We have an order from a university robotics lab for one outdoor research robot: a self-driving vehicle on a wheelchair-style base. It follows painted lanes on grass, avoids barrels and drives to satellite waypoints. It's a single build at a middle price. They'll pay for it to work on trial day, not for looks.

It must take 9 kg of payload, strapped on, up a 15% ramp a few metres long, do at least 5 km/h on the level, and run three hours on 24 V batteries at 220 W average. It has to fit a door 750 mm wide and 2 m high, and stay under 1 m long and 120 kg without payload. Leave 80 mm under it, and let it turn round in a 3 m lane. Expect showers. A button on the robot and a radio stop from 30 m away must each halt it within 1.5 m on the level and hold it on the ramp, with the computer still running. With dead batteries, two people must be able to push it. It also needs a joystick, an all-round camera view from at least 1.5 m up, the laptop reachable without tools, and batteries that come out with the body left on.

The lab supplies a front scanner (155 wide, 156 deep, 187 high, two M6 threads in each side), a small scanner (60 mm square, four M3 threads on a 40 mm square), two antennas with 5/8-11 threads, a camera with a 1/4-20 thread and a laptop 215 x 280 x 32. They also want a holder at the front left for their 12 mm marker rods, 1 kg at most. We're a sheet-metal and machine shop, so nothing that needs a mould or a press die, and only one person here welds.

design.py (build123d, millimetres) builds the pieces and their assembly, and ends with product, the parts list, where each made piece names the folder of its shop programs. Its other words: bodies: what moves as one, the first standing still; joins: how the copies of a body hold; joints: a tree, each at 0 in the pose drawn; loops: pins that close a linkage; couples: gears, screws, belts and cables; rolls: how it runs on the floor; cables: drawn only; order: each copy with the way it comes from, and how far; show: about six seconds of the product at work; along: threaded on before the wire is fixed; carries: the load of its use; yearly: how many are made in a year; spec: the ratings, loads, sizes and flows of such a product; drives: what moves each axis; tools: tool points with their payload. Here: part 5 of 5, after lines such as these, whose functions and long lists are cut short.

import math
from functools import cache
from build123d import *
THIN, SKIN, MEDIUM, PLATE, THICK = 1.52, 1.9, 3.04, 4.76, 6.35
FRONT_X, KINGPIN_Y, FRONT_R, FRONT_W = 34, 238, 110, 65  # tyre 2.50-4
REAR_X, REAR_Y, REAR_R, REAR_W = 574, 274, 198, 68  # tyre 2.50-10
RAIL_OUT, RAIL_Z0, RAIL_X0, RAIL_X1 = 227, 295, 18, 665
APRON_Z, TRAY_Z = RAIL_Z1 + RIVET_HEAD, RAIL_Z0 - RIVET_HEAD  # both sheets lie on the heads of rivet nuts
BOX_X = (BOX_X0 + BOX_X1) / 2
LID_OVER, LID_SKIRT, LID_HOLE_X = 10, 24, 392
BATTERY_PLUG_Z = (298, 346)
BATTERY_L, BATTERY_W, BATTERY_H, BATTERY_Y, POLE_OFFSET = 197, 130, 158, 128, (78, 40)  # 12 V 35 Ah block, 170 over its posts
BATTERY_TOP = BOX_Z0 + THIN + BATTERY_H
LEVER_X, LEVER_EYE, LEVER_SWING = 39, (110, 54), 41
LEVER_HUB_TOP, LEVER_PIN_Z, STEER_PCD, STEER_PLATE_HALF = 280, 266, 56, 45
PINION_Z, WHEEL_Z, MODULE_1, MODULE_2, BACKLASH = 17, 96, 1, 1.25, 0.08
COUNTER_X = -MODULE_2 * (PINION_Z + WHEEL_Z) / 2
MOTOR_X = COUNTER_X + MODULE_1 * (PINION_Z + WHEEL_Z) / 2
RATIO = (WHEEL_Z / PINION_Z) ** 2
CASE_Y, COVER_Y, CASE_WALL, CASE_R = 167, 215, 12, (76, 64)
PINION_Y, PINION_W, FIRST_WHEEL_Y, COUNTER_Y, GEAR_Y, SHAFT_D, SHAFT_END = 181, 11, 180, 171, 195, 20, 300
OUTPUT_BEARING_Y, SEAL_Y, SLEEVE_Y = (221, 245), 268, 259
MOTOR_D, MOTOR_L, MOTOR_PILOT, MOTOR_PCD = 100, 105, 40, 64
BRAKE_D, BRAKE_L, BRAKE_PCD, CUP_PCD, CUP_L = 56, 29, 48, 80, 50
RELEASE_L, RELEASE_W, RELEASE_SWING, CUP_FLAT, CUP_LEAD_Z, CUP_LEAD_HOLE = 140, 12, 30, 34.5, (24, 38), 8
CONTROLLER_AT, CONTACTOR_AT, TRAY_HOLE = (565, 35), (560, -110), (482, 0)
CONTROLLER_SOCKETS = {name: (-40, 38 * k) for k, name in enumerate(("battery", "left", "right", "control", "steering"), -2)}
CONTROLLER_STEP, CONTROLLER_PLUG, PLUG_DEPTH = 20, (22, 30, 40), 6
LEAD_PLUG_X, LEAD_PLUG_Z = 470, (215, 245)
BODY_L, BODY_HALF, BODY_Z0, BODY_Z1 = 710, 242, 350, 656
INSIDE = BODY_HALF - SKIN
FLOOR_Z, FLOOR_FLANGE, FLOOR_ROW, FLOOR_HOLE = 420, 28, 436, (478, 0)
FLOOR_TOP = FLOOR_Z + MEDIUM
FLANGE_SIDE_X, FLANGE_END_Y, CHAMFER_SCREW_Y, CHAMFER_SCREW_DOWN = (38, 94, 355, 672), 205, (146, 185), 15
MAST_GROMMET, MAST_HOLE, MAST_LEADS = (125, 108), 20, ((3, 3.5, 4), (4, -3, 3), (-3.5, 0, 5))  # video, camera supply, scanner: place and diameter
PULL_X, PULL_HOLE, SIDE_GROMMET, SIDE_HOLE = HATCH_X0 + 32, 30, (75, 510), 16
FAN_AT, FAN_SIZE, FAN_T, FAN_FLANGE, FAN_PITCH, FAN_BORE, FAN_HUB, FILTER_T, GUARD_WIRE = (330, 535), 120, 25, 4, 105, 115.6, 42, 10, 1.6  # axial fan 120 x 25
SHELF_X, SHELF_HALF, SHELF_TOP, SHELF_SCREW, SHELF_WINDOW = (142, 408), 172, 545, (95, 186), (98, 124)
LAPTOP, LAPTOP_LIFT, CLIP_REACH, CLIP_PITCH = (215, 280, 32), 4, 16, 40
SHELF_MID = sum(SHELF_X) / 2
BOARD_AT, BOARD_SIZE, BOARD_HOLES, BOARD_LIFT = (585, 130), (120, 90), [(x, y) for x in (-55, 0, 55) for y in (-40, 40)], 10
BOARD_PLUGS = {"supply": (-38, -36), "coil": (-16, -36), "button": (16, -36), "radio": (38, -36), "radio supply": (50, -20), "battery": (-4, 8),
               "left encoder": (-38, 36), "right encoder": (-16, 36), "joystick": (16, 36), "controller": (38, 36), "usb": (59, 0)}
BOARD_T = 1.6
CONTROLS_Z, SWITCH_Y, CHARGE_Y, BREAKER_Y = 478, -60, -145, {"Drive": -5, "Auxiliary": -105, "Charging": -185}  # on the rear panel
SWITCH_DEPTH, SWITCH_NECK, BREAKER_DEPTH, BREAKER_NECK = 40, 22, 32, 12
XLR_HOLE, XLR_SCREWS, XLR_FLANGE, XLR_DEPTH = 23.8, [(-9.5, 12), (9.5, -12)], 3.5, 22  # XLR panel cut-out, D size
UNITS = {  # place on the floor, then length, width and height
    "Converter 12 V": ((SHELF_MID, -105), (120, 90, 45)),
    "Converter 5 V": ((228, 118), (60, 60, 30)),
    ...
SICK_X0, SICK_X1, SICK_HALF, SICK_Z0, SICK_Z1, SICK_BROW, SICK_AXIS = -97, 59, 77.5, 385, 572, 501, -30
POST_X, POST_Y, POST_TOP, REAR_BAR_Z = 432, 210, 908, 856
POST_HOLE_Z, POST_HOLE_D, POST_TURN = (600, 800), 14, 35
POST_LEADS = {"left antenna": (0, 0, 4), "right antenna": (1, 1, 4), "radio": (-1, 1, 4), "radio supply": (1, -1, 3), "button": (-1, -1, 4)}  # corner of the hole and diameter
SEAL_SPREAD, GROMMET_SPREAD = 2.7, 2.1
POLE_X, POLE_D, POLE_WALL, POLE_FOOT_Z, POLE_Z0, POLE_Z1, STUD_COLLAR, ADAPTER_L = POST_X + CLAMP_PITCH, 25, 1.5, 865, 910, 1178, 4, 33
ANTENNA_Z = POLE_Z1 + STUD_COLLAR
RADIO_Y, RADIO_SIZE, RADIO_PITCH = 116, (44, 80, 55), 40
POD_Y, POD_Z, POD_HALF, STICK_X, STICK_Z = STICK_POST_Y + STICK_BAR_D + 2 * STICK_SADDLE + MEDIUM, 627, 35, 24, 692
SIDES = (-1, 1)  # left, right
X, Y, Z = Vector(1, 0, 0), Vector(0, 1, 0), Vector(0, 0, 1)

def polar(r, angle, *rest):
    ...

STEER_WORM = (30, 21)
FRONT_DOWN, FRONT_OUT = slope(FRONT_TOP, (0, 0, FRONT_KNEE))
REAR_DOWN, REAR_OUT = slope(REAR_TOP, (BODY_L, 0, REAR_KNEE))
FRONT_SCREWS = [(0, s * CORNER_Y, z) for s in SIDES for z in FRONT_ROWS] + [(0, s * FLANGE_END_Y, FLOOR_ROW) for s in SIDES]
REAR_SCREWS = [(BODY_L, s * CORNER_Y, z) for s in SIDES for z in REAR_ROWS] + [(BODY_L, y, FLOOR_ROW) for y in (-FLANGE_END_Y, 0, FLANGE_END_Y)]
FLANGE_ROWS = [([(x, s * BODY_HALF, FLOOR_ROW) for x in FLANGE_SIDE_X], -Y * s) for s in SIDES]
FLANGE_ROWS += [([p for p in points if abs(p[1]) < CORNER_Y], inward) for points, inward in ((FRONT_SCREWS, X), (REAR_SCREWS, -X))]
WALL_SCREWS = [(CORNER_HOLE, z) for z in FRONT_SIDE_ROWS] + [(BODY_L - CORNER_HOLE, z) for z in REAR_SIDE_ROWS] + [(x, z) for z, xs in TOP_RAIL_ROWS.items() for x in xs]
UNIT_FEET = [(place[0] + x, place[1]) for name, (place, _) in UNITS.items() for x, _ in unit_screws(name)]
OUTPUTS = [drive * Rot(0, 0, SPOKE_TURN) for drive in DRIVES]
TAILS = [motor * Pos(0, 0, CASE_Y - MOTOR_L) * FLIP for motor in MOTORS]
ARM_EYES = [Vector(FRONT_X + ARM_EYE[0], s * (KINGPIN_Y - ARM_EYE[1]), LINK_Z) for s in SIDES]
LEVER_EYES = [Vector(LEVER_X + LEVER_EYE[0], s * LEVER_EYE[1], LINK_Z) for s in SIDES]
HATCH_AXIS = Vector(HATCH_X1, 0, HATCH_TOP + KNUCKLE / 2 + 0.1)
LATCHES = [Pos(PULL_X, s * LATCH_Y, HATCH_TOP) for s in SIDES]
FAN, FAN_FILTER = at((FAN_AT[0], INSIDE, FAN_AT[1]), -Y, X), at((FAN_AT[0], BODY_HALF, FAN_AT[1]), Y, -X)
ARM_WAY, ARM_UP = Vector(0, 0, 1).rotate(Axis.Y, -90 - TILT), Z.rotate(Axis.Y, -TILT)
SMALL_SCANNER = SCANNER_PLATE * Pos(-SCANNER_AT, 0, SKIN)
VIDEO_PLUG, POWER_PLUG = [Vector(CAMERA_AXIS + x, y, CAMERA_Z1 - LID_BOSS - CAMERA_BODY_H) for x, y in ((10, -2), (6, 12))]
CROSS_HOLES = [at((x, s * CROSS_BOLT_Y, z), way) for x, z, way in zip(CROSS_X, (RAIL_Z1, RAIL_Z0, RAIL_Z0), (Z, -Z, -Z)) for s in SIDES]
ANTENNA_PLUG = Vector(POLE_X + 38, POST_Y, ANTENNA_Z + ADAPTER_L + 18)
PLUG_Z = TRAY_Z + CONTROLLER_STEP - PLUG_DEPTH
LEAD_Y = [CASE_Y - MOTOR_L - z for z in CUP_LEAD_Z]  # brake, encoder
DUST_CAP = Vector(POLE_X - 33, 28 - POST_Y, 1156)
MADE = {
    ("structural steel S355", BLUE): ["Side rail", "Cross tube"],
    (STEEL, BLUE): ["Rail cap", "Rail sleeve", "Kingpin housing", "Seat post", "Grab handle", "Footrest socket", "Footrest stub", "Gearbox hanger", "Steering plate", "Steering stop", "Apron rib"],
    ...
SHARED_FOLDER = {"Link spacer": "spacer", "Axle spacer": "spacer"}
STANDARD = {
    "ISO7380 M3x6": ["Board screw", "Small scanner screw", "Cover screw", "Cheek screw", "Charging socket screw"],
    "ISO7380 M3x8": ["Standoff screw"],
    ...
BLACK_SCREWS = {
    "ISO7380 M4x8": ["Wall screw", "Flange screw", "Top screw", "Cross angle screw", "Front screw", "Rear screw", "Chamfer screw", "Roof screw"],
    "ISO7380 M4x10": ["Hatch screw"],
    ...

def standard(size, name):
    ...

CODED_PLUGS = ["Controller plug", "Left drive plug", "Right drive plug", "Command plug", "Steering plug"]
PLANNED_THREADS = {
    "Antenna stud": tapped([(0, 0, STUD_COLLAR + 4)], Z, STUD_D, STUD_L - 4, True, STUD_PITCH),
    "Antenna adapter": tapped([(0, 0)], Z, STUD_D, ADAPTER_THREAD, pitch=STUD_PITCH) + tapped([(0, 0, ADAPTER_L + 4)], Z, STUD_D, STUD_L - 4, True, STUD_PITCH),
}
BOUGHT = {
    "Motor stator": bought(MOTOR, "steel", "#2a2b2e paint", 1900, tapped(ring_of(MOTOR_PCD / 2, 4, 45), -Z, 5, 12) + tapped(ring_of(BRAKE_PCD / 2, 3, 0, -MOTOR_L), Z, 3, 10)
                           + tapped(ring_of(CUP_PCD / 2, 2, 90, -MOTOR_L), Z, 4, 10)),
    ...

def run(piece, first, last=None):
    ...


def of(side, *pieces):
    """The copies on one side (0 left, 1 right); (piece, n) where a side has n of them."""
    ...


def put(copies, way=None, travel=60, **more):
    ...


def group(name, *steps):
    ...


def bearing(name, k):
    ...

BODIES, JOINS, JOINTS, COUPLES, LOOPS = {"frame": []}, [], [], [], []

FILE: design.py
for k, (s, side) in enumerate(zip(SIDES, ("left", "right"))):
    n, a, b = k + 1, 2 * k + 1, 2 * k + 2
    BODIES |= {
        f"{side} wheel": of(k, "Output shaft", "Output gear", "Gear key", "Wheel key", ("Output bearing inner", 2), "Bearing spacer", "Seal sleeve", "Spoke centre", "Outer rim", "Inner rim",
                            "Drive tyre", "Drive inner tube", ("Rim bolt", 6), ("Rim nut", 6), ("Spoke screw", 3), "Hub washer", "Wheel bolt"),
        f"{side} countershaft": of(k, "Countershaft", "First gear", "Countershaft key", ("Countershaft bearing inner", 2)),
        f"{side} rotor": of(k, "Motor rotor", "Motor pinion", "Pinion key", "Brake key", "Brake disc", "Encoder disc"),
        f"{side} fork": of(k, "Fork", "Steering arm", "Arm dowel", "Kingpin", "Kingpin bearing inner", "Kingpin washer", "Kingpin nut", ("Front bearing inner", 2), "Hub spacer", ("Axle spacer", 2),
                           "Front axle", "Axle washer", "Axle nut") + [f"{p}-{a}" for p in ("Rod end ball", "Link spacer", "Link bolt", "Link nut")],
        f"{side} front wheel": of(k, "Front hub", ("Front rim half", 2), "Front tyre", "Front inner tube", ("Front rim screw", 4), ("Front rim nut", 4), ("Front bearing outer", 2)),
        f"{side} tie rod": of(k, "Tie rod", ("Rod end", 2), ("Jam nut", 2)),
        f"{side} brake release": of(k, "Brake release lever"),
        f"{side} latch": of(k, "Latch tongue"),
    }
    JOINTS += [
        {"name": f"{side} wheel", "type": "hinge", "on": "frame", "moves": f"{side} wheel", "at": [REAR_X, s * OUTPUT_BEARING_Y[1], REAR_R], "axis": -Y},
        {"name": f"{side} countershaft", "type": "hinge", "on": "frame", "moves": f"{side} countershaft", "at": [REAR_X + COUNTER_X, s * GEAR_Y, REAR_R], "axis": -Y},
        {"name": f"{side} rotor", "type": "hinge", "on": "frame", "moves": f"{side} rotor", "at": [REAR_X + MOTOR_X, s * (CASE_Y - MOTOR_L / 2), REAR_R], "axis": -Y},
        {"name": f"{side} kingpin", "type": "hinge", "on": "frame", "moves": f"{side} fork", "at": [FRONT_X, s * KINGPIN_Y, RAIL_Z0], "axis": Z},
        {"name": f"{side} front wheel", "type": "hinge", "on": f"{side} fork", "moves": f"{side} front wheel", "at": [FRONT_X, s * KINGPIN_Y, FRONT_R], "axis": -Y},
        {"name": f"{side} tie rod", "type": "hinge", "on": "steering lever", "moves": f"{side} tie rod", "at": LEVER_EYES[k], "axis": Z},
        {"name": f"{side} brake release", "type": "hinge", "on": "frame", "moves": f"{side} brake release", "at": TAILS[k].position, "axis": Y, "range": [0, RELEASE_SWING],
         "holds_by": of(k, "Brake release lever", "Brake body")},
    ]
    LOOPS.append({"between": [f"{side} tie rod", f"{side} fork"], "at": ARM_EYES[k], "axis": Z})
    COUPLES += [
        {"follows": f"{side} countershaft", "drive": f"{side} wheel", "ratio": -WHEEL_Z / PINION_Z, "between": of(k, "Countershaft", "Output gear")},
        {"follows": f"{side} rotor", "drive": f"{side} countershaft", "ratio": -WHEEL_Z / PINION_Z, "between": of(k, "Motor pinion", "First gear")},
    ]
    # The welds are MIG fillets; the battery box's nuts are tacked. Round seats are glued with epoxy; the keyed pinion slides on with retaining compound.
    JOINS += [[c, f"Side rail-{n}", "weld"] for c in run("Cross tube", 1, 3) + of(k, "Kingpin housing", ("Seat post", 2), "Grab handle", "Rail cap", ("Rail sleeve", 2), "Gearbox hanger")]
    JOINS += [[*of(k, p, q), how] for p, q, how in (
        ("Steering arm", "Fork", "weld"), ("Kingpin", "Fork", "weld"), ("Footrest socket", "Rail cap", "weld"), ("Rail plug", "Side rail", "press"), ("Reflector", "Side rail", "glue"),
        ("Kingpin bearing outer", "Kingpin housing", "press"), ("Kingpin bush", "Kingpin housing", "press"),
        ("Arm dowel", "Fork", "press"), ("Motor pinion", "Motor rotor", "glue"), ("First gear", "Countershaft", "press"),
        ("Encoder disc", "Motor rotor", "press"),
        ("Shaft seal", "Gear cover", "press"), ("Scanner arm", "Swivel sleeve", "glue"), ("Swivel clamp", "Mast upright", "clamp"),
        ("Antenna pole", "Pole foot", "glue"), ("Antenna stud", "Antenna pole", "glue"), ("Pole strap", "Antenna pole", "tie"))]
    JOINS += [[c, f"{host}-{n}", "press"] for piece, host in (("Front bearing outer", "Front hub"), ("Output bearing outer", "Gear cover"), ("Case dowel", "Gear case")) for c in of(k, (piece, 2))]
    JOINS += [[c, f"Side rail-{n}", "press"] for c in of(k, ("Chassis dowel", 4))]
    JOINS += [[f"Countershaft bearing inner-{a}", f"Countershaft-{n}", "press"], [f"Countershaft bearing outer-{a}", f"Gear case-{n}", "press"], [f"Countershaft bearing outer-{b}", f"Gear cover-{n}", "press"],
              [f"Apron rib-{n}", "Cross tube-1", "weld"], [f"Battery box end-{n}", "Battery box-1", "weld"], [f"Battery pad-{n}", f"Battery box end-{n}", "glue"],
              [f"Battery side pad-{n}", "Battery box-1", "glue"], [f"Pipe cap-{n}", "Mast crossbar-1", "glue"], [f"Pipe cap-{n + 2}", f"Scanner arm-{n}", "glue"]]
    for half in (a, b):
        JOINS += [[f"Tee joint half-{half + shift}", p, "clamp"] for shift, pipes in ((0, (f"Mast upright-{n}", "Mast crossbar-1")), (4, (f"Camera post-{n}", "Mast crossbar-1")),
                                                                                     (8, (f"Rear post-{n}", "Rear crossbar-1"))) for p in pipes]
    JOINS += [[f"Parallel clamp-{n + shift}", p, "clamp"] for shift, pipes in ((0, run("Camera post", 1, 2)), (2, of(k, "Rear post", "Pole foot"))) for p in pipes]
JOINS += [["Steering plate-1", "Cross tube-1", "weld"], ["Footrest stub-1", "Footrest socket-1", "weld"], ["Lever hub-1", "Steering lever-1", "weld"], ["Lever pin-1", "Lever hub-1", "press"], ["Pipe cap-5", "Rear post-1", "glue"],
          ["Button seat-1", "Rear post-2", "glue"], ["Clear tube-1", "Base ring-1", "glue"], ["Clear tube-1", "Mirror cap-1", "glue"], ["Battery lid-1", "Battery box-1", "rests"],
          *[[f"Camera post plug-{k}", f"Camera post-{k}", "press"] for k in (1, 2)],
          ["Steering stop-1", "Steering plate-1", "weld"], ["Battery box handle-1", "Battery box-1", "weld"], ["Laptop strap-1", "Laptop-1", "tie"],
          ["Front seam tape-1", "Top panel-1", "glue"], ["Rear seam tape-1", "Rear panel-1", "glue"], ["Hatch gasket-1", "Top panel-1", "glue"],
          ["Charging cap-1", "Charging socket-1", "press"], ["Post cap-1", "Joystick post-1", "press"],
          ["Cable band-1", "Mast upright-2", "tie"], ["Hatch pull-1", "Hatch-1", "glue"], *[[f"Rivet nut-{k + 1}", f"Cross tube-{k // 2 + 1}", "crimp"] for k in range(len(CROSS_HOLES))]]
FLANGE_NUTS = sum(len(points) for points, _ in FLANGE_ROWS)
JOINS += [[c, f"{host}-1", how] for piece, count, host, how in (
    ("Clinch nut", 4, "Top panel", "press"), ("Roof nut", 6, "Rear panel", "press"), ("Flange nut", FLANGE_NUTS, "Body floor", "press"), ("Shelf nut", 4, "Body floor", "press"),
    ("Unit nut", len(UNIT_FEET), "Body floor", "press"), ("Clip nut", 8, "Shelf", "press"), ("Cheek nut", 1, "Camera cheek", "press"), ("Laptop pad", 4, "Shelf", "glue"),
    ("Pipe collar", 4, "Top panel", "glue"), ("Box nut", 4, "Battery box", "weld"), ("Hold-down weld nut", 2, "Battery box", "weld")) for c in run(piece, 1, count)]
BODIES |= {
    "steering lever": ["Steering motor shaft-1", "Steering lever-1", "Lever hub-1", "Lever pin-1"] + [f"{p}-{k}" for p in ("Rod end ball", "Link spacer", "Link bolt", "Link nut") for k in (2, 4)],
    "front mirror": ["Front scanner mirror-1"],
    "small mirror": ["Small scanner mirror-1"],
    "joystick": ["Joystick lever-1"],
    "stop head": ["Emergency stop head-1"],
    "hatch": ["Hatch-1", "Hatch pull-1"] + run("Hinge moving leaf", 1, 2) + run("Hatch screw", 1, 4) + run("Hatch nut", 1, 4) + run("Latch body", 1, 2) + run("Latch bezel", 1, 2),
    "fan rotor": ["Fan rotor-1"],
}
JOINTS = [
    {"name": "steering", "type": "hinge", "on": "frame", "moves": "steering lever", "at": [LEVER_X, 0, RAIL_Z0], "axis": Z, "range": [-LEVER_SWING, LEVER_SWING]},
    *JOINTS,
    {"name": "front mirror", "type": "hinge", "on": "frame", "moves": "front mirror", "at": [SICK_AXIS, 0, SICK_BROW], "axis": Z},
    {"name": "small mirror", "type": "hinge", "on": "frame", "moves": "small mirror", "at": SMALL_SCANNER.position + ARM_UP * 36, "axis": ARM_UP},
    {"name": "joystick", "type": "ball", "on": "frame", "moves": "joystick", "at": [STICK_X, POD_Y, STICK_Z], "axis": Z, "range": [-20, 20], "holds_by": "hand"},
    {"name": "stop button", "type": "slide", "on": "frame", "moves": "stop head", "at": [POST_X, POST_Y, POST_TOP], "axis": -Z, "range": [0, 3], "holds_by": "hand"},
    {"name": "hatch", "type": "hinge", "on": "frame", "moves": "hatch", "at": HATCH_AXIS, "axis": Y, "range": [0, 93], "holds_by": ["Hinge moving leaf-1", "Hinge fixed leaf-1"],
     "after": {"left latch": 90, "right latch": 90}},
    *[{"name": f"{side} latch", "type": "hinge", "on": "hatch", "moves": f"{side} latch", "at": LATCHES[k].position, "axis": -Z * SIDES[k], "range": [0, 90],
       "holds_by": of(k, "Latch tongue", "Latch body")} for k, side in enumerate(("left", "right"))],
    {"name": "fan", "type": "hinge", "on": "frame", "moves": "fan rotor", "at": FAN.position, "axis": Y},
]


def gearmotor_steps(k):
    """Case and cover are warmed to 80 C to take their bearings, filled with grease, and closed on liquid gasket."""
    out, n, a, b = Y * SIDES[k], k + 1, 2 * k + 1, 2 * k + 2
    key_way = (OUTPUTS[k] * Pos(1, 0, 0)).position - OUTPUTS[k].position
    return [
        group(f"countershaft {n}", put(f"Countershaft-{n}"), put(f"Countershaft key-{n}", -X, 10), put(f"First gear-{n}", -out, 30),
              put(bearing("Countershaft", a), -out, 15)),
        group(f"output shaft {n}", put(f"Output shaft-{n}"), put(f"Gear key-{n}", key_way, 10), put(f"Output gear-{n}", out, 110)),
        group(f"gear cover {n}", put(f"Gear cover-{n}"), put(bearing("Output", b), -out, 50), put(f"Bearing spacer-{n}", -out, 35), put(bearing("Output", a), -out, 25),
              put(f"Circlip-{n}", -out, 15), put(bearing("Countershaft", b), -out, 15), put(f"Shaft seal-{n}", out, 15), put(f"@output shaft {n}", -out, 100),
              put(f"Seal sleeve-{n}", out, 50), put(f"Wheel key-{n}", key_way, 10)),
        group(f"gearmotor {n}", put(of(k, "Motor stator", "Motor rotor")), put(f"Brake key-{n}", X, 6), put(of(k, "Brake body", "Brake disc", "Brake release lever"), -out, 50),
              put(of(k, "Encoder body", "Encoder disc"), -out, 20), put(of(k, ("Brake screw", 3)), -out, 45), put(f"Brake cover-{n}", -out, 55), put(of(k, ("Brake cover screw", 2)), -out, 20),
              put(of(k, ("Brake cover grommet", 2)), -X, 10), put(f"Pinion key-{n}", X, 6), put(f"Motor pinion-{n}", out, 15), put(f"Gear case-{n}", out, 40), put(of(k, ("Motor screw", 4)), out, 60), put(of(k, ("Case dowel", 2)), out, 15),
              put(f"@countershaft {n}", out, 60), put(f"@gear cover {n}", out, 35), put(of(k, ("Case screw", 6)), out, 25)),
        put(f"@gearmotor {n}", -Z, 130), put(of(k, ("Hanger bolt", 4)), out, 25),
        group(f"drive wheel {n}", put(f"Inner rim-{n}"), put(of(k, "Drive tyre", "Drive inner tube"), out, 70), put(f"Outer rim-{n}", out, 45), put(of(k, ("Rim bolt", 6)), -out, 20),
              put(of(k, ("Rim nut", 6)), out, 20), put(f"Spoke centre-{n}", out, 45), put(of(k, ("Spoke screw", 3)), -out, 25)),
        put(f"@drive wheel {n}", out, 75), put(f"Hub washer-{n}", out, 20), put(f"Wheel bolt-{n}", out, 35),
    ]


def fork_steps(k):
    out, n, a, b = Y * SIDES[k], k + 1, 2 * k + 1, 2 * k + 2
    return [
        group(f"front wheel {n}", put(f"Front rim half-{b}"), put(of(k, "Front tyre", "Front inner tube"), out, 70), put(f"Front rim half-{a}", out, 45), put(f"Front hub-{n}", out, 65),
              put(of(k, ("Front rim screw", 4)), out, 25), put(of(k, ("Front rim nut", 4)), -out, 20), put(bearing("Front", a), -out, 15), put(f"Hub spacer-{n}", out, 55), put(bearing("Front", b), out, 15)),
        group(f"fork {n}", put(f"Fork-{n}"), put(f"Arm dowel-{n}", Z, 10), put(f"Steering arm-{n}", Z, 10), put(f"Kingpin-{n}", Z, 20), put(f"@front wheel {n}", -Z, 140),
              put(of(k, ("Axle spacer", 2)), -Z, 20), put(f"Front axle-{n}", -out, 105), put(f"Axle washer-{n}", out, 15), put(f"Axle nut-{n}", out, 15)),
        put(f"Kingpin bush-{n}", Z, 20), put(bearing("Kingpin", n), -Z, 15), put(f"@fork {n}", -Z, 160), put(f"Kingpin washer-{n}", Z, 20), put(f"Kingpin nut-{n}", Z, 20),
    ]


def tie_rod_steps(k):
    way, n, a, b = (LEVER_EYES[k] - ARM_EYES[k]).normalized(), k + 1, 2 * k + 1, 2 * k + 2
    return [
        group(f"tie rod {n}", put(f"Tie rod-{n}"), put(f"Jam nut-{a}", -way, 20), put(f"Jam nut-{b}", way, 20),
              put([f"Rod end-{a}", f"Rod end ball-{a}"], -way, 16), put([f"Rod end-{b}", f"Rod end ball-{b}"], way, 16)),
        put(of(k, ("Link spacer", 2)), Z, 10), put(f"@tie rod {n}", path=[Z * 4, -X * 220]), put(of(k, ("Link bolt", 2)), Z, 42), put(of(k, ("Link nut", 2)), -Z, 15),
    ]


def bolted(name, first, last, way):
    return [put(run(f"{name} screw", first, last), way, 50), put(run(f"{name} nut", first, last), -way, 15)]


def close_tees(first):
    """The second halves of two tee clamps, and their screws."""
    return [put(f"Tee joint half-{2 * first}", X, 25), put(f"Tee joint half-{2 * first + 2}", X, 25), *bolted("Tee", first, first + 1, -X)]


def wall_steps(k):
    out, n = Y * SIDES[k], k + 1
    right = [put("Side grommet-1", out, 10), put(run("Post spacer", 1, 2), out, 10), put("@joystick", out, 30), put(run("Post screw", 1, 2), -out, 30),
             put("Fan filter-1", out, 15), put(["Fan frame-1", "Fan rotor-1"], -out, 30), put("Fan guard-1", -out, 10), *bolted("Fan", 1, 4, out)]
    return [group(f"wall {n}", put(("Left panel-1", "Right panel-1")[k]), put(of(k, "Front angle", "Rear angle", "Top rail"), -out, 20), put(of(k, ("Wall screw", len(WALL_SCREWS))), out, 15), *right * k),
            put(f"@wall {n}", Z, 300), put(of(k, ("Flange screw", len(FLANGE_SIDE_X))), out, 15)]


ORDER = [
    put("Side rail-1"), put(run("Cross tube", 1, 3), Y, 20), put("Side rail-2", Y, 20), put("Steering plate-1", -Z, 20), put("Steering stop-1", -Z, 20), put(run("Seat post", 1, 4), Z, 15), put(run("Rail cap", 1, 2), -X, 20),
    put(run("Footrest socket", 1, 2) + run("Apron rib", 1, 2), -X, 20),
    *[put(of(k, *pieces), Y * s, 35) for k, s in enumerate(SIDES) for pieces in ([("Chassis dowel", 4)], ["Kingpin housing", "Grab handle", "Gearbox hanger", ("Rail sleeve", 2)])],
    put("Footrest stub-1", -X, 20), put("Footrest bolt-1", -X, 25), put(run("Rail plug", 1, 2), X, 20),
    put("Reflector-1", -Y, 20), put("Reflector-2", Y, 20), put(run("Rivet nut", 1, 2), Z, 15), put(run("Rivet nut", 3, 6), -Z, 15),
    group("controller", put("Controller tray-1"), put(["Motor controller-1", "Stop contactor-1", "Power grommet-1"], Z, 20), put(run("Tray screw", 1, 6), -Z, 15)),
    put("@controller", -Z, 60), put(run("Tray hanger screw", 1, 4), -Z, 20), put([f"{name}-1" for name in CODED_PLUGS], Z, 20),
    *gearmotor_steps(0), *gearmotor_steps(1), put(run("Lead plug", 1, 2) + run("Signal plug", 1, 2), -Z, 30), *fork_steps(0), *fork_steps(1),
    put(["Steering motor-1", "Steering motor shaft-1"], Z, 60), put(run("Steering motor screw", 1, 3), -Z, 20),
    group("steering lever", put("Steering lever-1"), put("Lever hub-1", Z, 10)), put("@steering lever", -Z, 40), put("Lever pin-1", -Y, 28),
    *tie_rod_steps(0), *tie_rod_steps(1),
    put("Apron-1", Z, 30), put(run("Apron screw", 1, 2), Z, 20),

    group("hold-down", put("Hold-down bar-1"), put("Main fuse-1", Z, 10), put(run("Fuse screw", 1, 2), -Z, 15)),
    group("battery box", put("Battery box-1"), put(run("Battery box end", 1, 2), Z, 240), *[put(of(k, ("Box nut", 2)), -Y * s, 10) for k, s in enumerate(SIDES)],
          put("Battery box handle-1", Y, 10), put(run("Hold-down weld nut", 1, 2), Z, 10),
          put("Battery pad-1", X, 20), put("Battery pad-2", -X, 20), put("Battery side pad-1", Y, 20), put("Battery side pad-2", -Y, 20),
          *[put(of(k, "Battery"), path=[Z * 8, -Y * s * 8, Z * 240]) for k, s in enumerate(SIDES)], put("@hold-down", Z, 40),
          put(run("Hold-down rod", 1, 2), Z, 180), put(run("Hold-down nut", 1, 2), Z, 15), put("Battery lid-1", Z, 70), put("Power grommet-2", Z, 15)),
    put("@battery box", -Z, 60), *[put(of(k, ("Box bolt", 2)), Y * s, 40) for k, s in enumerate(SIDES)], put("Battery plug-1", Z, 30),

    group("front scanner", put(["Front scanner-1", "Front scanner window-1", "Front scanner mirror-1"]),
          *[step for k, s in enumerate(SIDES) for step in (put(of(k, "Scanner bracket"), Y * s, 15), put(of(k, ("Scanner screw", 2)), Y * s, 15))]),
    group("shelf", put("Shelf-1"), put(run("Clip nut", 1, 8), -Z, 8), put(run("Laptop pad", 1, 4) + run("Laptop stop", 1, 4), Z, 10), put(run("Clip screw", 1, 8), Z, 15), put("Laptop-1", Z, 25),
          put("Laptop strap-1", in_place="wound")),
    group("floor", put("Body floor-1"), *[put(run("Flange nut", first, last), way, 8) for first, last, way in ((1, 4, Y), (5, 8, -Y), (9, 10, X), (11, FLANGE_NUTS, -X))],
          put(run("Shelf nut", 1, 4) + run("Unit nut", 1, len(UNIT_FEET)), -Z, 8),
          put([f"{name}-1" for name in UNITS] + run("Pipe socket", 1, 4) + run("Standoff", 1, 6) + ["Floor grommet-1"], Z, 30), put(run("Unit screw", 1, len(UNIT_FEET)), Z, 15),
          put(run("Socket bolt", 1, 4) + run("Standoff screw", 1, 6), -Z, 20), put("Gateway board-1", Z, 20), put(run("Board screw", 1, 6), Z, 12),
          put("@front scanner", Z, 80), put(run("Bracket screw", 1, 4), Z, 20), put(run("Bracket nut", 1, 4), -Z, 15), put("@shelf", Z, 130), put(run("Shelf screw", 1, 4), Z, 15)),
    put("@floor", Z, 50), put(run("Seat bolt", 1, 4), Z, 25),
    group("joystick", put("Joystick arm-1"), put(run("Joystick saddle", 3, 4), -Y, 10), put("Joystick plate-1", -Y, 10), put(run("Joystick screw", 3, 4), -Y, 40), put(run("Joystick nut", 3, 4), Y, 15),
          put(run("Joystick saddle", 1, 2), -Y, 10), put("Joystick post-1", -Y, 10), put(run("Joystick screw", 1, 2), -Y, 40), put(run("Joystick nut", 1, 2), Y, 15), put("Post cap-1", -Z, 45),
          put(["Joystick pod-1", "Joystick lever-1"], Z, 50), put(run("Pod screw", 1, 2), -Z, 35)),
    *wall_steps(0), *wall_steps(1),
    group("hatch", put("Hatch-1"), put("Hatch pull-1", Z, 15),
          *[put(of(k, "Hinge fixed leaf", "Hinge moving leaf"), Z, 10) for k in (0, 1)], put(run("Hatch screw", 1, 4), Z, 15), put(run("Hatch nut", 1, 4), -Z, 12)),
    group("top", put("Top panel-1"), put(run("Clinch nut", 1, 4), -FRONT_OUT, 8), put("Front seam tape-1", FRONT_OUT, 8), put(run("Cross angle", 1, 2), -Z, 10),
          put(["Hatch gasket-1", *run("Pipe collar", 1, 4)], Z, 10), put(["@hatch"], Z, 20), put(run("Cross angle screw", 1, 8), Z, 15), put("Mast grommet-1", Z, 12),
          *[put(of(k, "Latch body", "Latch tongue"), -Z, 40) for k in (0, 1)], put(run("Latch bezel", 1, 2), Z, 15)),
    put("@top", Z, 40), put(run("Top screw", 1, 8), Z, 15),

    group("mirror", put("Mirror cap-1"), put("Mirror-1", -Z, 10), put("Needle-1", -Z, 10), put("Needle screw-1", Z, 35)),
    group("cheek", put("Camera cheek-1"), put("Cheek nut-1", X, 8)),
    group("camera head", put("Camera lid-1"), put("Base ring-1", Z, 10), put(run("Ring screw", 1, 3), -Z, 30), put("Clear tube-1", Z, 12), put("@mirror", Z, 85),
          put("@cheek", Y, 30), put(run("Cheek screw", 1, 2), Y, 12), put("Camera cover-1", (-1, -1, 0), 20), put(run("Cover screw", 1, 2), -X, 12),
          put("Camera-1", -Z, 130), put("Camera screw-1", Y, 15), put(["Video plug-1", "Camera power plug-1"], -Z, 15)),
    group("scanner frame", put("Scanner plate-1"), put([f"Small scanner{p}-1" for p in ("", " window", " cap", " lid", " mirror")], ARM_UP, 15), put(run("Small scanner screw", 1, 4), -ARM_UP, 12),
          put(run("Scanner arm", 1, 2), -ARM_UP, 15), put(run("Plate screw", 1, 4), ARM_UP, 45), put(run("Plate nut", 1, 4), -ARM_UP, 15), put(run("Pipe cap", 3, 4), ARM_WAY, 15),
          *[put(of(k, "Swivel sleeve", "Swivel clamp"), -ARM_WAY, 40) for k in (0, 1)], put(run("Swivel screw", 1, 2), -Y, 25), put(run("Swivel nut", 1, 2), Y, 15)),
    put(run("Mast upright", 1, 2), Z, 230), put(run("Socket set screw", 1, 2), -X, 12), put("Cable band-1", in_place="wound"), put("@scanner frame", Z, 560),
    group("mast head", put("Mast crossbar-1"), put("Pipe cap-1", -Y, 15), put("Pipe cap-2", Y, 15), put("Tee joint half-5", -X, 25), put("Tee joint half-7", -X, 25), put(run("Camera post", 1, 2), X, 25),
          *close_tees(3), put("Parallel clamp-1", Z, 180), put("Parallel clamp-2", Z, 150), *bolted("Clamp", 1, 2, -X), put(run("Camera post plug", 1, 2), Z, 10),
          put("@camera head", Z, 175), put(run("Wing screw", 1, 2), Y, 85), put(run("Wing nut", 1, 2), -Y, 15)),
    put(["Tee joint half-1", "Tee joint half-3"], -X, 25), put("@mast head", X, 150), *close_tees(1),
    put(run("Rear post", 1, 2), Z, 230), put(run("Socket set screw", 3, 4), X, 12), put([*run("Post grommet", 1, 2), "Left post seal-1", "Right post seal-1"], polar(1, POST_TURN, 0), 10),
    put(["Tee joint half-9", "Tee joint half-11"], -X, 25), put("Rear crossbar-1", X, 30), *close_tees(5), put(run("Parallel clamp", 3, 4), Z, 35),
    put(["Pipe cap-5", "Button seat-1"], Z, 15), put(["Emergency stop button-1", "Emergency stop head-1"], Z, 35),
    put(run("Radio saddle", 1, 2), Z, 10), put(["Radio stop receiver-1", "Radio stop cover-1"], Z, 15), put(run("Radio screw", 1, 2), -Z, 40),
    group("left antenna", put("Antenna pole-1"), put("Pole foot-1", -Z, 30), put("Antenna stud-1", Z, 25), put("Round antenna-1", Z, 22), put("Pole strap-1", in_place="wound")),
    group("right antenna", put("Antenna pole-2"), put("Pole foot-2", -Z, 30), put("Antenna stud-2", Z, 25), put("Antenna adapter-1", Z, 22),
          put([f"Square antenna{p}-1" for p in ("", " gasket", " radome")], Z, 22), put("Pole strap-2", in_place="wound")),
    put("@left antenna", Z, 50), *bolted("Clamp", 3, 3, -Y), put("@right antenna", Z, 50), *bolted("Clamp", 4, 4, Y), put("Dust cap-1", -X, 20), put("Antenna plug-1", -Z, 15),
    put("Front panel-1", -X, 110), put(run("Front screw", 1, len(FRONT_SCREWS)), -X, 15), put(run("Chamfer screw", 1, 4), FRONT_OUT, 15),
    group("rear panel", put("Rear panel-1"), put(run("Roof nut", 1, 6), -Z, 8), put("Rear seam tape-1", Z, 8),
          put(["Main switch-1", "Charging socket-1", *[f"{name} breaker-1" for name in BREAKER_Y]], -X, 25), put(["Main switch nut-1", *run("Breaker boot", 1, 3), *run("Charging socket screw", 1, 2)], X, 20),
          put(["Main switch knob-1", "Charging cap-1"], X, 15), put(run("Lashing eye", 1, 2), REAR_OUT, 20), put(run("Lashing eye washer", 1, 2), -REAR_OUT, 15), put(run("Lashing eye nut", 1, 2), -REAR_OUT, 15)),
    put("@rear panel", X, 140), put(run("Rear screw", 1, len(REAR_SCREWS)), X, 15), put(run("Roof screw", 1, 6), Z, 15),
]


def cable(d, *corners, finish="black rubber"):
    """A lead on the frame, with a bend at each corner."""
    p = [Vector(c) for c in corners]
    room = [(b - a).length * (0.9 if k in (0, len(p) - 2) else 0.5) for k, (a, b) in enumerate(zip(p, p[1:]))]
    ways = [(b - a).normalized() for a, b in zip(p, p[1:])]
    through = [(p[0], ways[0])]
    for k, corner in enumerate(p[1:-1]):
        back = min(room[k], room[k + 1], 25 + 2 * d + 120 * (ways[k].dot(ways[k + 1]) > 0.75))
        through += [(q, w) for q, w in ((corner - ways[k] * back, ways[k]), (corner + ways[k + 1] * back, ways[k + 1])) if (q - through[-1][0]).length > 1]
    return {"d": d, "finish": finish, "through": [["frame", q, w] for q, w in through + [(p[-1], ways[-1])]]}


def socket(name, k=0, level=505):
    """From the height at which the lead runs, down into a socket of a unit or of the gateway board."""
    if name in BOARD_PLUGS:
        x, y, z = BOARD_AT[0] + BOARD_PLUGS[name][0], BOARD_AT[1] + BOARD_PLUGS[name][1], FLOOR_TOP + BOARD_LIFT + BOARD_T
        if name == "usb":
            return [(x + 35, y + 25, level), (x + 35, y, z + 5), (x, y, z + 5)]
    else:
        (x, y), (_, _, h) = UNITS[name]
        x, z = x + 12 * k, FLOOR_TOP + h + 5
    return [(x, y, level), (x, y, z)]


def patch(d, a, b, level):
    return cable(d, *socket(*a, level)[::-1], *socket(*b, level))


def floor_way(x, y, low, high):
    return [(FLOOR_HOLE[0] + x, y, low), (FLOOR_HOLE[0] + x, y, high)]


def controller(name, dx=0, dy=0, level=376):
    """From the height at which the lead runs, down into a plug on the motor controller."""
    x, y = CONTROLLER_AT[0] + CONTROLLER_SOCKETS[name][0] + dx, CONTROLLER_AT[1] + CONTROLLER_SOCKETS[name][1] + dy
    return [(x, y, level), (x, y, PLUG_Z + CONTROLLER_PLUG[2])]


def contactor(dx, dy, level=376):
    """Down onto a stud of the contactor, or onto its auxiliary contacts."""
    x, y = CONTACTOR_AT[0] + dx, CONTACTOR_AT[1] + dy
    return [(x, y, level), (x, y, TRAY_Z + (48 if dx > -30 else 42))]


def behind(device, dy, dz):
    """From the front, into a terminal of the main switch, the charging socket or a breaker."""
    y, depth = {"switch": (SWITCH_Y, SWITCH_DEPTH), "socket": (CHARGE_Y, XLR_DEPTH)}.get(device) or (BREAKER_Y[device], BREAKER_DEPTH)
    return [(x, y + dy, CONTROLS_Z + dz) for x in (BODY_L - SWITCH_DEPTH - 29, BODY_L - SKIN - depth)]


def tail_lead(s, y, inside, *above):
    """From the brake or the encoder through its grommet and a drip loop to its plug, and on from the other half."""
    return [cable(4, (LEAD_X - inside, s * y, REAR_R), (LEAD_X - 55, s * y, REAR_R), (LEAD_PLUG_X, s * y, REAR_R - 12), (LEAD_PLUG_X, s * y, LEAD_PLUG_Z[0])),
            cable(4, (LEAD_PLUG_X, s * y, LEAD_PLUG_Z[1]), (LEAD_PLUG_X, s * y, 262), *above)]


def via_plug(d, start, x, y, level, *rest, finish="black rubber"):
    """From the batteries up through the lid to the plug, and on from its other half."""
    x += LID_HOLE_X
    return [cable(d, start, (x, y, start[2]), (x, y, BATTERY_PLUG_Z[0]), finish=finish), cable(d, (x, y, BATTERY_PLUG_Z[1]), (x, y, level), *rest, finish=finish)]


def post_way(s, lead):
    """By a drip loop into a rear post's upper hole, down inside it, and out by the lower one."""
    (y, z, _), way = POST_LEADS[lead], Vector(polar(1, POST_TURN))
    low, high = [Vector(POST_X, s * POST_Y, level + z * spread) + Z.cross(way) * y * spread for level, spread in zip(POST_HOLE_Z, (GROMMET_SPREAD, SEAL_SPREAD))]
    return [high + way * 66 - Z * 14, high + way * 24, high - way * 6] * (lead != "button") + [low - way * 6, low + way * 32, low + way * 32 - Z * 40]


POST_Z, LEAD_X = BATTERY_TOP + 7, REAR_X + MOTOR_X
POST_FRONT, POST_REAR, POST_SIDE = BOX_X - POLE_OFFSET[0], BOX_X + POLE_OFFSET[0], BATTERY_Y - POLE_OFFSET[1] - 6
SCANNER_SOCKET = (SMALL_SCANNER * Pos(30, 14, 14)).position
GX, GY = MAST_GROMMET
VIDEO_WAY, CAMERA_WAY, SCANNER_WAY = [(GX + x, GY + y) for x, y, _ in MAST_LEADS]
RED = "red rubber"

# Rails:
#   The two batteries in series feed two rails, each through a pole of the main switch and a breaker on the rear panel. The fuses in the box only back the breakers up.
#   24 V drive, 50 A breaker, 80 A fuse: through the stop contactor to the motor controller, on 10 mm2 leads. A resistor precharges the controller, and a diode returns braking current.
#   24 V auxiliary, 15 A breaker, 30 A fuse: on 4 mm2 leads to the fuse block; converters 7 A (fuse 10 A), 1 A and 1 A (3 A each), fan 0.16 A and battery gauge (1 A each).
#   Charging, 8 A from a 24 V charger outside: the XLR socket, through its 10 A breaker to the main switch's live side, and to the minus bar. Its third pole inhibits the controller.
#   24 V regulated, 2 A, from its converter: front scanner 1 A, which does not bear the charging voltage.
#   12 V, 12 A, from its converter to the second fuse block: laptop 5 A (fuse 7.5 A); small scanner 0.7 A and gateway board 0.5 A (2 A each); camera, satellite receiver and gyro (1 A each).
#   5 V, 5 A, from its converter: USB hub and video capture. The gateway board makes its own 5 V for the encoders and the joystick.
# Loads and inputs:
#   Drive motors, 11 A rated and 32 A peak: motor controller, one two-core lead each, down through the tray.
#   Brakes, 0.4 A: motor controller, each through an auxiliary contact of the contactor, so that a stop applies them whatever the rolling motors generate.
#     The other two cores of each lead put the hand release's switch into the controller's inhibit.
#   Steering motor, 3 A, and its potentiometer: the controller's steering channel, one five-core lead over the battery box.
#   Encoders, up through the floor, and joystick with its toggle and gauge, through the right panel: gateway board. The board's two command voltages go down to the controller.
#     The encoders' in-line plugs have five poles, one of them spare, and a coding of their own, so that they do not mate with the brakes' beside them.
#   Stop button and radio receiver, through the right rear post and the gateway board: their first contacts lie in series with the contactor's coil, their second in the controller's
#     enable loop. The radio's contacts open when its supply or its signal is lost, and its supply has a lead of its own. The contactor's NC contact tells the board that it has opened.
#   Scanners, video capture, gyro, satellite receiver and gateway: USB hub, and from there the laptop. Antennas: coaxial leads through the rear posts.
#   Fan: fuse block. It blows filtered air in over the laptop, and the air leaves by the slots in the floor.
# Every lead is tied to the chassis, the floor or a pipe, and behind each grommet; the ties and the spare length for service are not drawn
CABLES = [
    cable(7, (POST_FRONT, -POST_SIDE, POST_Z), (POST_FRONT, POST_SIDE, POST_Z), finish=RED),
    cable(7, (POST_REAR, -POST_SIDE, POST_Z), (POST_REAR, -24, POST_Z + 4), (BOX_X + 18, -24, POST_Z + 4), finish=RED),
    *via_plug(7, (BOX_X + 18, -7, POST_Z + 2), -4, -7, 380, *floor_way(-9, -11, 380, 525), (590, SWITCH_Y + 10, 525), *behind("switch", 10, 10), finish=RED),
    cable(7, *behind("switch", 10, -10)[::-1], *behind("Drive", 0, -8), finish=RED),
    cable(7, *behind("Drive", 0, 8)[::-1], (600, BREAKER_Y["Drive"], 520), *floor_way(9, -11, 520, 376), *contactor(-18, 0), finish=RED),
    cable(7, *contactor(18, 0)[::-1], *controller("battery", 0, -7), finish=RED),
    *via_plug(7, (POST_REAR + 4, POST_SIDE, POST_Z), 6, 3, 376, *controller("battery", 0, 7)),
    *via_plug(4, (BOX_X + 18, 4, POST_Z + 4), -8, 4, 388, *floor_way(-14, 0, 388, 512), (600, SWITCH_Y - 10, 512), *behind("switch", -10, 10), finish=RED),
    cable(4, *behind("switch", -10, -10)[::-1], *behind("Auxiliary", 0, -8), finish=RED),
    cable(4, *behind("Auxiliary", 0, 8)[::-1], (440, SWITCH_Y, 490), *socket("Fuse block", 3.5, 490), finish=RED),
    *via_plug(4, (POST_REAR - 4, POST_SIDE, POST_Z), -3, 10, 393, *floor_way(-12, 8, 393, 495), *socket("Fuse block", 2.5, 495)),
    cable(4, *behind("socket", -4, 0)[::-1], *behind("Charging", 0, -8), finish=RED),
    cable(4, *behind("Charging", 0, 8)[::-1], *behind("switch", -16, 15), finish=RED),
    cable(4, *behind("socket", 4, 0)[::-1], (600, -110, 501), (440, -80, 501), *socket("Fuse block", 1.5, 501)),
    cable(3, *behind("socket", 0, -4)[::-1], (600, -120, 507), *floor_way(-4, 15, 507, 384), *controller("control", 0, -7, 384)),
    *[cable(7, *controller(side, 0, 4, 378)[::-1], (TRAY_HOLE[0] - 6, s * 7, 378), (TRAY_HOLE[0] - 6, s * 7, 272), (LEAD_X, s * (CASE_Y - 90), 277), (LEAD_X, s * (CASE_Y - 90), REAR_R + 53))
      for s, side in zip(SIDES, ("left", "right"))],
    *[cable(4, *controller(side, -6, -8, 366)[::-1], *contactor(-36, s * 9, 366)) for s, side in zip(SIDES, ("left", "right"))],
    *[c for s in SIDES for c in tail_lead(s, LEAD_Y[0], BRAKE_D / 2, (TRAY_HOLE[0] + 6, s * 9, 272), (TRAY_HOLE[0] + 6, s * 9, 360), *contactor(-46, s * 9, 360))],
    *[c for s, side in zip(SIDES, ("left", "right")) for c in tail_lead(s, LEAD_Y[1], 19, (TRAY_HOLE[0] + 4, s * 2.2, 274), (TRAY_HOLE[0] + 4, s * 2.2, 512), *socket(f"{side} encoder", 0, 512))],
    cable(6, (LEVER_X + STEER_WORM[0], STEER_PLATE_HALF + 96, RAIL_Z0 + STEER_WORM[1]), (LEVER_X + STEER_WORM[0], 190, RAIL_Z0 + STEER_WORM[1]), (LEVER_X + STEER_WORM[0], 190, 376),
          *controller("steering")),
    cable(5, *socket("controller", 0, 500)[::-1], *floor_way(4, 14, 500, 380), *controller("control", 0, 4, 380)),
    cable(4, *socket("coil", 0, 495)[::-1], *floor_way(15, 6, 495, 388), *contactor(0, 10, 388)),
    cable(7, (-74, POD_Y, POD_Z - 35), (-74, POD_Y, 578), (-24, POD_Y + 4, 544), (30, POD_Y, 532), *[(SIDE_GROMMET[0], y, SIDE_GROMMET[1]) for y in (POD_Y, SHELF_HALF + 12)],
          (520, SHELF_HALF + 12, SIDE_GROMMET[1]), *socket("joystick", 0, SIDE_GROMMET[1])),
    cable(3, *[(x, INSIDE - FAN_T / 2, FAN_AT[1]) for x in (FAN_AT[0] - FAN_SIZE / 2 + 0.2, SHELF_X[0] - 12)], (SHELF_X[0] - 12, 150, 488), *socket("Fuse block", -3.5, 488)),
    patch(5, ("Fuse block", -2.5), ("Converter 12 V", -3), 500), patch(4, ("Fuse block", -1.5), ("Converter 5 V", -1), 495), patch(4, ("Fuse block", -0.5), ("Converter 24 V", -2), 506),
    patch(3, ("Fuse block", 0.5), ("battery", 0), 536), patch(4, ("Converter 5 V", 1), ("USB hub", -1), 480), patch(5, ("Converter 12 V", 3), ("Fuse block 12 V", 3), 515),
    patch(4, ("Fuse block 12 V", -1), ("supply", 0), 524), patch(4, ("Fuse block 12 V", 1), ("Gyro", -2), 530), patch(4, ("Fuse block 12 V", 0), ("Satellite receiver", -4), 519),
    patch(4, ("Video capture", 1), ("USB hub", 4), 474), patch(4, ("USB hub", 3), ("usb", 0), 490), patch(4, ("USB hub", 2), ("Gyro", 0), 518), patch(4, ("USB hub", 1), ("Satellite receiver", -2), 510),
    *[cable(4, (SHELF_MID + LAPTOP[0] / 2, y, SHELF_TOP + 10), (422, y, SHELF_TOP + 10), (422, y, level), *socket(name, k, level)) for y, name, k, level in ((70, "USB hub", 0, 500), (-90, "Fuse block 12 V", 2, 520))],
    *[cable(5, (54, y, SICK_Z1 + 10), (110, y, SICK_Z1 + 10), (110, y, level), *socket(name, k, level)) for y, name, k, level in ((-35, "Converter 24 V", 0, 533), (35, "USB hub", -2, 505))],
    cable(4, VIDEO_PLUG - Z * 48, VIDEO_PLUG - Z * 75, (72, 40, 1495), (108, 62, 1466), (120, 57, 1430), (121, 55, 1400)),
    cable(3, POWER_PLUG - Z * 40, POWER_PLUG - Z * 60, (58, 40, 1510), (104, 66, 1466), (119, 61, 1430), (121, 58, 1400)),
    cable(11, (121, 56, 1402), (121, 52, 1280), (121, 62, 956), (122, 82, 878), (122, 106, 790), (134, 100, 752), (GX + 4, GY, 722), (GX + 4, GY, 675)),  # spiral wrap
    cable(4, (*VIDEO_WAY, 676), (*VIDEO_WAY, 490), *socket("Video capture", -1, 490)),
    cable(3, (*CAMERA_WAY, 676), (*CAMERA_WAY, 525), *socket("Fuse block 12 V", -3, 525)),
    cable(5, SCANNER_SOCKET, SCANNER_SOCKET - ARM_WAY * 22, (44, 50, 935), (68, 104, 860), (80, 122, 775), (108, 126, 752), (*SCANNER_WAY, 742), (*SCANNER_WAY, 515), *socket("USB hub", -3, 515)),
    cable(4, (*SCANNER_WAY, 600), (*SCANNER_WAY, 580), (GX + 3, 30, 530), *socket("Fuse block 12 V", -2, 530)),
    cable(4, Vector(POLE_X, -POST_Y, ANTENNA_Z + 7) + Vector(polar(23, -40)), Vector(POLE_X, -POST_Y, ANTENNA_Z + 2) + Vector(polar(40, -40)), (POLE_X + 34, -POST_Y - 24, 1090), (POLE_X + 16, -POST_Y + 8, 950),
          (POLE_X + 14, -POST_Y + 24, 870), *post_way(-1, "left antenna"), *socket("Satellite receiver", 2, 520)),
    cable(4, ANTENNA_PLUG - Z * 30, (POLE_X + 40, POST_Y - 6, 1180), (POLE_X + 38, POST_Y - 12, 1130), (POLE_X + 16, POST_Y + 8, 990), (POLE_X + 14, POST_Y + 24, 870),
          *post_way(1, "right antenna"), *socket("Satellite receiver", 4, 532)),
    *[cable(POST_LEADS[lead][2], *[(POST_X + x + shift, y, REAR_BAR_Z + z) for x, y, z in ((10, RADIO_Y + RADIO_SIZE[1] / 2, 28), (12, RADIO_Y + 58, 26), (30, RADIO_Y + 72, 0), (47, POST_Y + 26, -18))],
            *post_way(1, lead), *socket(lead, 0, 526)) for lead, shift in (("radio", 0), ("radio supply", 5))],
    cable(4, (POST_X, POST_Y, POST_TOP - 28.5), *post_way(1, "button"), *socket("button", 0, 520)),
    cable(1, (DUST_CAP.X + 8, DUST_CAP.Y - 8, ANTENNA_Z + 3), DUST_CAP - Z * 1),  # the tether on which the dust cap hangs
]

product = {
    "name": "Outdoor navigation research robot on a wheelchair base",
    "yearly": 1,
    "pieces": {
        **{name: {"folder": SHARED_FOLDER.get(name, name.lower().replace(" ", "_").replace("-", "_")), "material": material, "finish": finish,
                  **({"threads": PLANNED_THREADS[name]} if name in PLANNED_THREADS else {})} for (material, finish), names in MADE.items() for name in names},
        **{name: standard(size, name) for size, names in STANDARD.items() for name in names},
        **{name: standard(size, name) | {"finish": "blackened steel"} for size, names in BLACK_SCREWS.items() for name in names},
        **BOUGHT,
    },
    "bodies": BODIES,
    "joins": JOINS,
    "joints": JOINTS,
    "loops": LOOPS,
    "couples": COUPLES,
    "rolls": {"along": -X, "wheels": [[f"{side} {joint}", f"{tyre}-{k}"] for k, side in ((1, "left"), (2, "right")) for joint, tyre in (("wheel", "Drive tyre"), ("front wheel", "Front tyre"))]},
    "drives": [
        *[{"joint": f"{side} wheel", "by": of(k, "Motor stator", "Motor rotor"), "rated": 21, "peak": 60, "speed": round(2750 * 6 / RATIO), "brake": True} for k, side in enumerate(("left", "right"))],
        {"joint": "steering", "by": ["Steering motor-1", "Steering motor shaft-1"], "rated": 12, "peak": 24, "speed": 120},
        {"joint": "front mirror", "by": ["Front scanner-1", "Front scanner mirror-1"], "rated": 0.01, "peak": 0.03, "speed": 75 * 360},
        {"joint": "small mirror", "by": ["Small scanner-1", "Small scanner mirror-1"], "rated": 0.002, "peak": 0.005, "speed": 40 * 360},
    ],
    # The payload stands on the roof behind the rear posts, strapped from the posts to the two lashing eyes
    "tools": [{"on": "Top panel-1", "at": [548, 0, BODY_Z1], "payload_kg": 9}],
    "carries": [{"on": ["Top panel-1"], "newtons": 90}],
    "cables": CABLES,
    "order": ORDER,
    "show": [
        {"move": {"roll": 600, "front mirror": 720, "small mirror": 540, "joystick.tilt": 15}, "seconds": 1.6},
        {"move": {"steering": -LEVER_SWING, "front mirror": 1080, "small mirror": 810, "joystick.lean": 15}, "seconds": 1},
        {"move": {"steering": LEVER_SWING, "front mirror": 1620, "small mirror": 1260, "joystick.lean": -15}, "seconds": 1.4},
        {"move": {"steering": 0, "front mirror": 1980, "small mirror": 1530, "joystick.lean": 0}, "seconds": 0.8},
        {"move": {"roll": 0, "front mirror": 2520, "small mirror": 2160, "joystick.tilt": 0}, "seconds": 1.6},
    ],
    "spec": {"grams": 100000, "volts": 24, "watts": 220, "run_hours": 3, "use": "vehicle, outdoor"},
}
